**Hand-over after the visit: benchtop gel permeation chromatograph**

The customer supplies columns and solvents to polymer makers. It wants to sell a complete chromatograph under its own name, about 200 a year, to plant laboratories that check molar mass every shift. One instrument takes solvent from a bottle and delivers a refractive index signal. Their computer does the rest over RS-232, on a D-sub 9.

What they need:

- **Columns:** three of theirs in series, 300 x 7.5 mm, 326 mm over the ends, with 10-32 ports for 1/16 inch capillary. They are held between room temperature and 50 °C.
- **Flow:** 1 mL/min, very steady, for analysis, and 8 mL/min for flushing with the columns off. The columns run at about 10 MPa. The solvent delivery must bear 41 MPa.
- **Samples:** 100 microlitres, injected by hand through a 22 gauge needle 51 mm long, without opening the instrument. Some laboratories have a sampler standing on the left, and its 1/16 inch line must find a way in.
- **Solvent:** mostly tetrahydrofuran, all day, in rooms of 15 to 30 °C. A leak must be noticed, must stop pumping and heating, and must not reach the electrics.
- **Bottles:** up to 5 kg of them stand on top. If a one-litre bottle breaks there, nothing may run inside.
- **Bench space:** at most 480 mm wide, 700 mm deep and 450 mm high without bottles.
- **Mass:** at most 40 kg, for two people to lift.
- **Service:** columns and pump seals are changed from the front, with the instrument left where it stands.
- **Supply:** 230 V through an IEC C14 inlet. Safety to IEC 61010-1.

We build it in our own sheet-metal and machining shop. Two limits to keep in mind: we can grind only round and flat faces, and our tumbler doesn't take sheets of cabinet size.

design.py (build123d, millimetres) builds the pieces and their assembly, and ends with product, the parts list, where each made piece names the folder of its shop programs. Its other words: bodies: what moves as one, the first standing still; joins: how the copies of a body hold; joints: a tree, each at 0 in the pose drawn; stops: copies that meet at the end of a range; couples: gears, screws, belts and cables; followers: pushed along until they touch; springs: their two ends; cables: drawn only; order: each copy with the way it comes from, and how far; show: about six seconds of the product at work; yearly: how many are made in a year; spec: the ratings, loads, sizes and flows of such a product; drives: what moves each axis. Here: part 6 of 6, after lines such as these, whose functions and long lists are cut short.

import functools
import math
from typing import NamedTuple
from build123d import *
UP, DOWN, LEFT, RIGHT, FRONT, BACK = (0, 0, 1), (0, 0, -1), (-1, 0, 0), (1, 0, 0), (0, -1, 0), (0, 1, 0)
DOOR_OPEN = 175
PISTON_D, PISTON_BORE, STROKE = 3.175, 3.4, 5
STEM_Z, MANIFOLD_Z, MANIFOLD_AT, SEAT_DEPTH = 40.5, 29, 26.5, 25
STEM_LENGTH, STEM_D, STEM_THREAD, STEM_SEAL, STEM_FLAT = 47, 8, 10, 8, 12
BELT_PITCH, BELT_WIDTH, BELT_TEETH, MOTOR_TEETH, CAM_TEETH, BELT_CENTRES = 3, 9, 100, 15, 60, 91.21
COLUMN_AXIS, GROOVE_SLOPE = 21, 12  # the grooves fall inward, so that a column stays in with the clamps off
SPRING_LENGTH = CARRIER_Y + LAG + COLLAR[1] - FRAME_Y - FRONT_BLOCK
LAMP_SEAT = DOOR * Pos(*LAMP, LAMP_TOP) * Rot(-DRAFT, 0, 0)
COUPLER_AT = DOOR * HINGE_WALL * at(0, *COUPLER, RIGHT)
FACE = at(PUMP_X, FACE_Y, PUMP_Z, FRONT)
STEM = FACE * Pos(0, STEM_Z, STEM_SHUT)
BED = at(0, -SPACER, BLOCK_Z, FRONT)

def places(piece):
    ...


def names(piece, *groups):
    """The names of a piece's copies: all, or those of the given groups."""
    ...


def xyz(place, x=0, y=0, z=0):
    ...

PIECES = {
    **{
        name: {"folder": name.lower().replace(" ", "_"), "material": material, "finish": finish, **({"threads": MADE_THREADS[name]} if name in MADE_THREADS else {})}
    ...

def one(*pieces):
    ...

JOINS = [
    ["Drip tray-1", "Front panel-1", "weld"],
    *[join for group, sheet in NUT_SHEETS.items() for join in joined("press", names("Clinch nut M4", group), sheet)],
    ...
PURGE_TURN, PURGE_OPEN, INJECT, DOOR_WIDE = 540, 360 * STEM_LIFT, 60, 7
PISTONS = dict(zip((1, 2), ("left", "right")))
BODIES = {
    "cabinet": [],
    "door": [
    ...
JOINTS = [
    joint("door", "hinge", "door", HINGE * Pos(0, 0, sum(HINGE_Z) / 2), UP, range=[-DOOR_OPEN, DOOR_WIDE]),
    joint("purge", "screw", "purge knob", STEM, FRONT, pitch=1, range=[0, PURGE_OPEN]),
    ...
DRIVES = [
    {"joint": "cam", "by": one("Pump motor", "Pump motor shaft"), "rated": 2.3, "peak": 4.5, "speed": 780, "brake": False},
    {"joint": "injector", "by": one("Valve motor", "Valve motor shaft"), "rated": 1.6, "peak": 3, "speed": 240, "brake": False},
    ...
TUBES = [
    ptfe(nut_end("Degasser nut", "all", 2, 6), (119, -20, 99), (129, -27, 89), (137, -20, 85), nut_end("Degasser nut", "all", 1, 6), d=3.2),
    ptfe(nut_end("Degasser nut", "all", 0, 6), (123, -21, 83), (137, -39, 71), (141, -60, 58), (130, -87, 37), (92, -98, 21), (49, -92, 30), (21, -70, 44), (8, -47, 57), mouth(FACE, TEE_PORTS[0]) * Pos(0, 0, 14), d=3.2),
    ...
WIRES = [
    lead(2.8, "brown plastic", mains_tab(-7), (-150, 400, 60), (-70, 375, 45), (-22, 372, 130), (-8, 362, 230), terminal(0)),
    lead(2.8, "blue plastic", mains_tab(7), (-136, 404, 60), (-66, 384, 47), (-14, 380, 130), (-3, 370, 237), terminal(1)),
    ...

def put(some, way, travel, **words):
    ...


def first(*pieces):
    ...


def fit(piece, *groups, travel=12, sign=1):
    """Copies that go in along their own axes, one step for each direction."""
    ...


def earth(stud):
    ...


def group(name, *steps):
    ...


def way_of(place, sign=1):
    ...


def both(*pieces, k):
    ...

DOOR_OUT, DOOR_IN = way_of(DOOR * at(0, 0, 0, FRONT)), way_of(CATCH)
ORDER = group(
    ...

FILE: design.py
    put(one("Block insulation"), FRONT, 20), fit("Spacer", "bed", "fan"), put(["@oven block"], FRONT, 60), fit("Cap screw M4x30", "bed", travel=35),
    put(one("Oven fan frame", "Oven fan rotor"), FRONT, 20), fit("Pan screw M3x25", travel=30),
    put(names("Column"), way_of(BED * Rot(-GROOVE_SLOPE, 0, 0)), 20), fit("Column clamp"), fit("Cap screw M4x16", "clamps", travel=20), fit("Compression nut", "columns", "injector"),
    group("oven cover", first("Oven cover"), put(one("Cover insulation"), BACK, 85)),
    put(["@oven cover"], FRONT, 90), fit("Washer M4", "cover"), fit("Button screw M4x8", "cover"), put(one("Strike"), FRONT, 10), fit("Button screw M4x8", "strike"),
    group("shell", first("Shell"), fit("Clinch nut M3", "rim"), put(one("Hinge filler"), FRONT, 10), put(one("Top grommet"), UP, 10)),
    put(["@shell"], UP, 400), earth("shell"), put(["@rear"], BACK, 40), fit("Button screw M4x8", "rear", "shell"),
    put(one("Hole plug"), LEFT, 12), put(one("Top rim"), UP, 40), fit("Pan screw M3x8", "rim"), put(one("Bottle tray"), UP, 20),
    put(one("Hinge fixed leaf", "Hinge moving leaf"), FRONT, 20), fit("Pan screw M4x8", "cabinet"),
    group(
        "door", first("Door"), fit("Insert"), put(one("Door hose"), DOOR_OUT, 130), put(one("Liner"), DOOR_OUT, 115), fit("Washer M4", "liner"), fit("Button screw M4x8", "liner"),
        put(one("Door pull"), DOOR_IN, 10), put(one("Catch pad"), DOOR_IN, 10), put(one("Catch housing", "Catch magnet"), DOOR_IN, 10), put(one("Catch screw"), DOOR_IN, 20),
        put(one("Lamp holder", "Lamp lens"), way_of(LAMP_SEAT), 30), put(one("Lamp nut"), way_of(LAMP_SEAT, -1), 18), put(one("Lamp socket"), way_of(COUPLER_AT), 10),
    ),
    put(["@door"], RIGHT, 40), fit("Pan screw M4x8", "door"), {"put": one("Lamp plug"), "path": [[0, 0, -8], [15, -20, 0], [0, -90, 0]]},
)["steps"]

product = {
    "name": "Benchtop gel permeation chromatograph",
    "yearly": 200,
    "pieces": PIECES,
    "bodies": BODIES,
    "joins": JOINS,
    "joints": JOINTS,
    "stops": [
        {"joint": "door", "at": -DOOR_OPEN, "between": one("Catch magnet", "Strike")},
        {"joint": "door", "at": DOOR_WIDE, "between": one("Door", "Shell")},
        {"joint": "purge", "at": 0, "between": one("Purge tip", "Purge block")},
        {"joint": "purge", "at": PURGE_OPEN, "between": one("Purge stem") + names("Pan screw M3x12", "stop")},
    ],
    "couples": [{"follows": "pump motor", "drive": "cam", "ratio": CAM_TEETH / MOTOR_TEETH, "between": one("Motor pulley", "Cam pulley"), "belt": "Belt-1"}],
    "followers": [{"joint": f"{side} piston", "between": both("Roller outer ring", "Cam", k=k), "toward": -1} for k, side in PISTONS.items()],
    "springs": [
        {"copy": f"Return spring-{k}", "from": ["cabinet", xyz(place)], "to": [f"{side} piston", xyz(place, z=SPRING_LENGTH)]}
        for (k, side), place in zip(PISTONS.items(), places("Return spring"))
    ],
    "drives": DRIVES,
    "cables": TUBES + WIRES,
    "order": ORDER,
    "show": [
        {"move": {"purge": PURGE_TURN, "degasser": 720}, "seconds": 0.8},
        {"move": {"cam": 720, "left roller": -1360, "right roller": -1360, "degasser": 2160}, "seconds": 2, "steady": True},
        {"move": {"purge": 0}, "seconds": 0.8},
        {"move": {"door": -DOOR_OPEN}, "seconds": 1.5},
        {"move": {"injector": INJECT, "cam": 1080, "left roller": -2040, "right roller": -2040, "degasser": 2880, "oven fan": 1440, "case fan": 1440}, "seconds": 1, "steady": True},
        {"move": {"door": 0}, "seconds": 1.2},
    ],
    "spec": {
        "grams": 30000,
        "volts": 230,
        "watts": 200,
        "hot": {"Oven block-1": 50, **dict.fromkeys(names("Heater"), 60), "Optical bench-1": 40, "Bench heater-1": 45},
        "flows": [{"of": "solvent", "bar": 410, "in": xyz(FACE, 5, MANIFOLD_Z, MANIFOLD_AT), "out": xyz(STEM, z=STEM_LENGTH - 2), "open": {"purge": PURGE_TURN}, "shut": {"purge": 0}, "bore": 0.5}],
        "work": [{"drive": "cam", "by": "motor", "out": f"{side} piston", "travel": STROKE, "newtons": 325, "rated": 2300} for side in PISTONS.values()],  # 41 MPa on a piston
        "loads": [{"on": "Shell-1", "newtons": 50, "way": list(DOWN)}, {"joint": "cam", "newton_metres": 2.3}],
    },
}
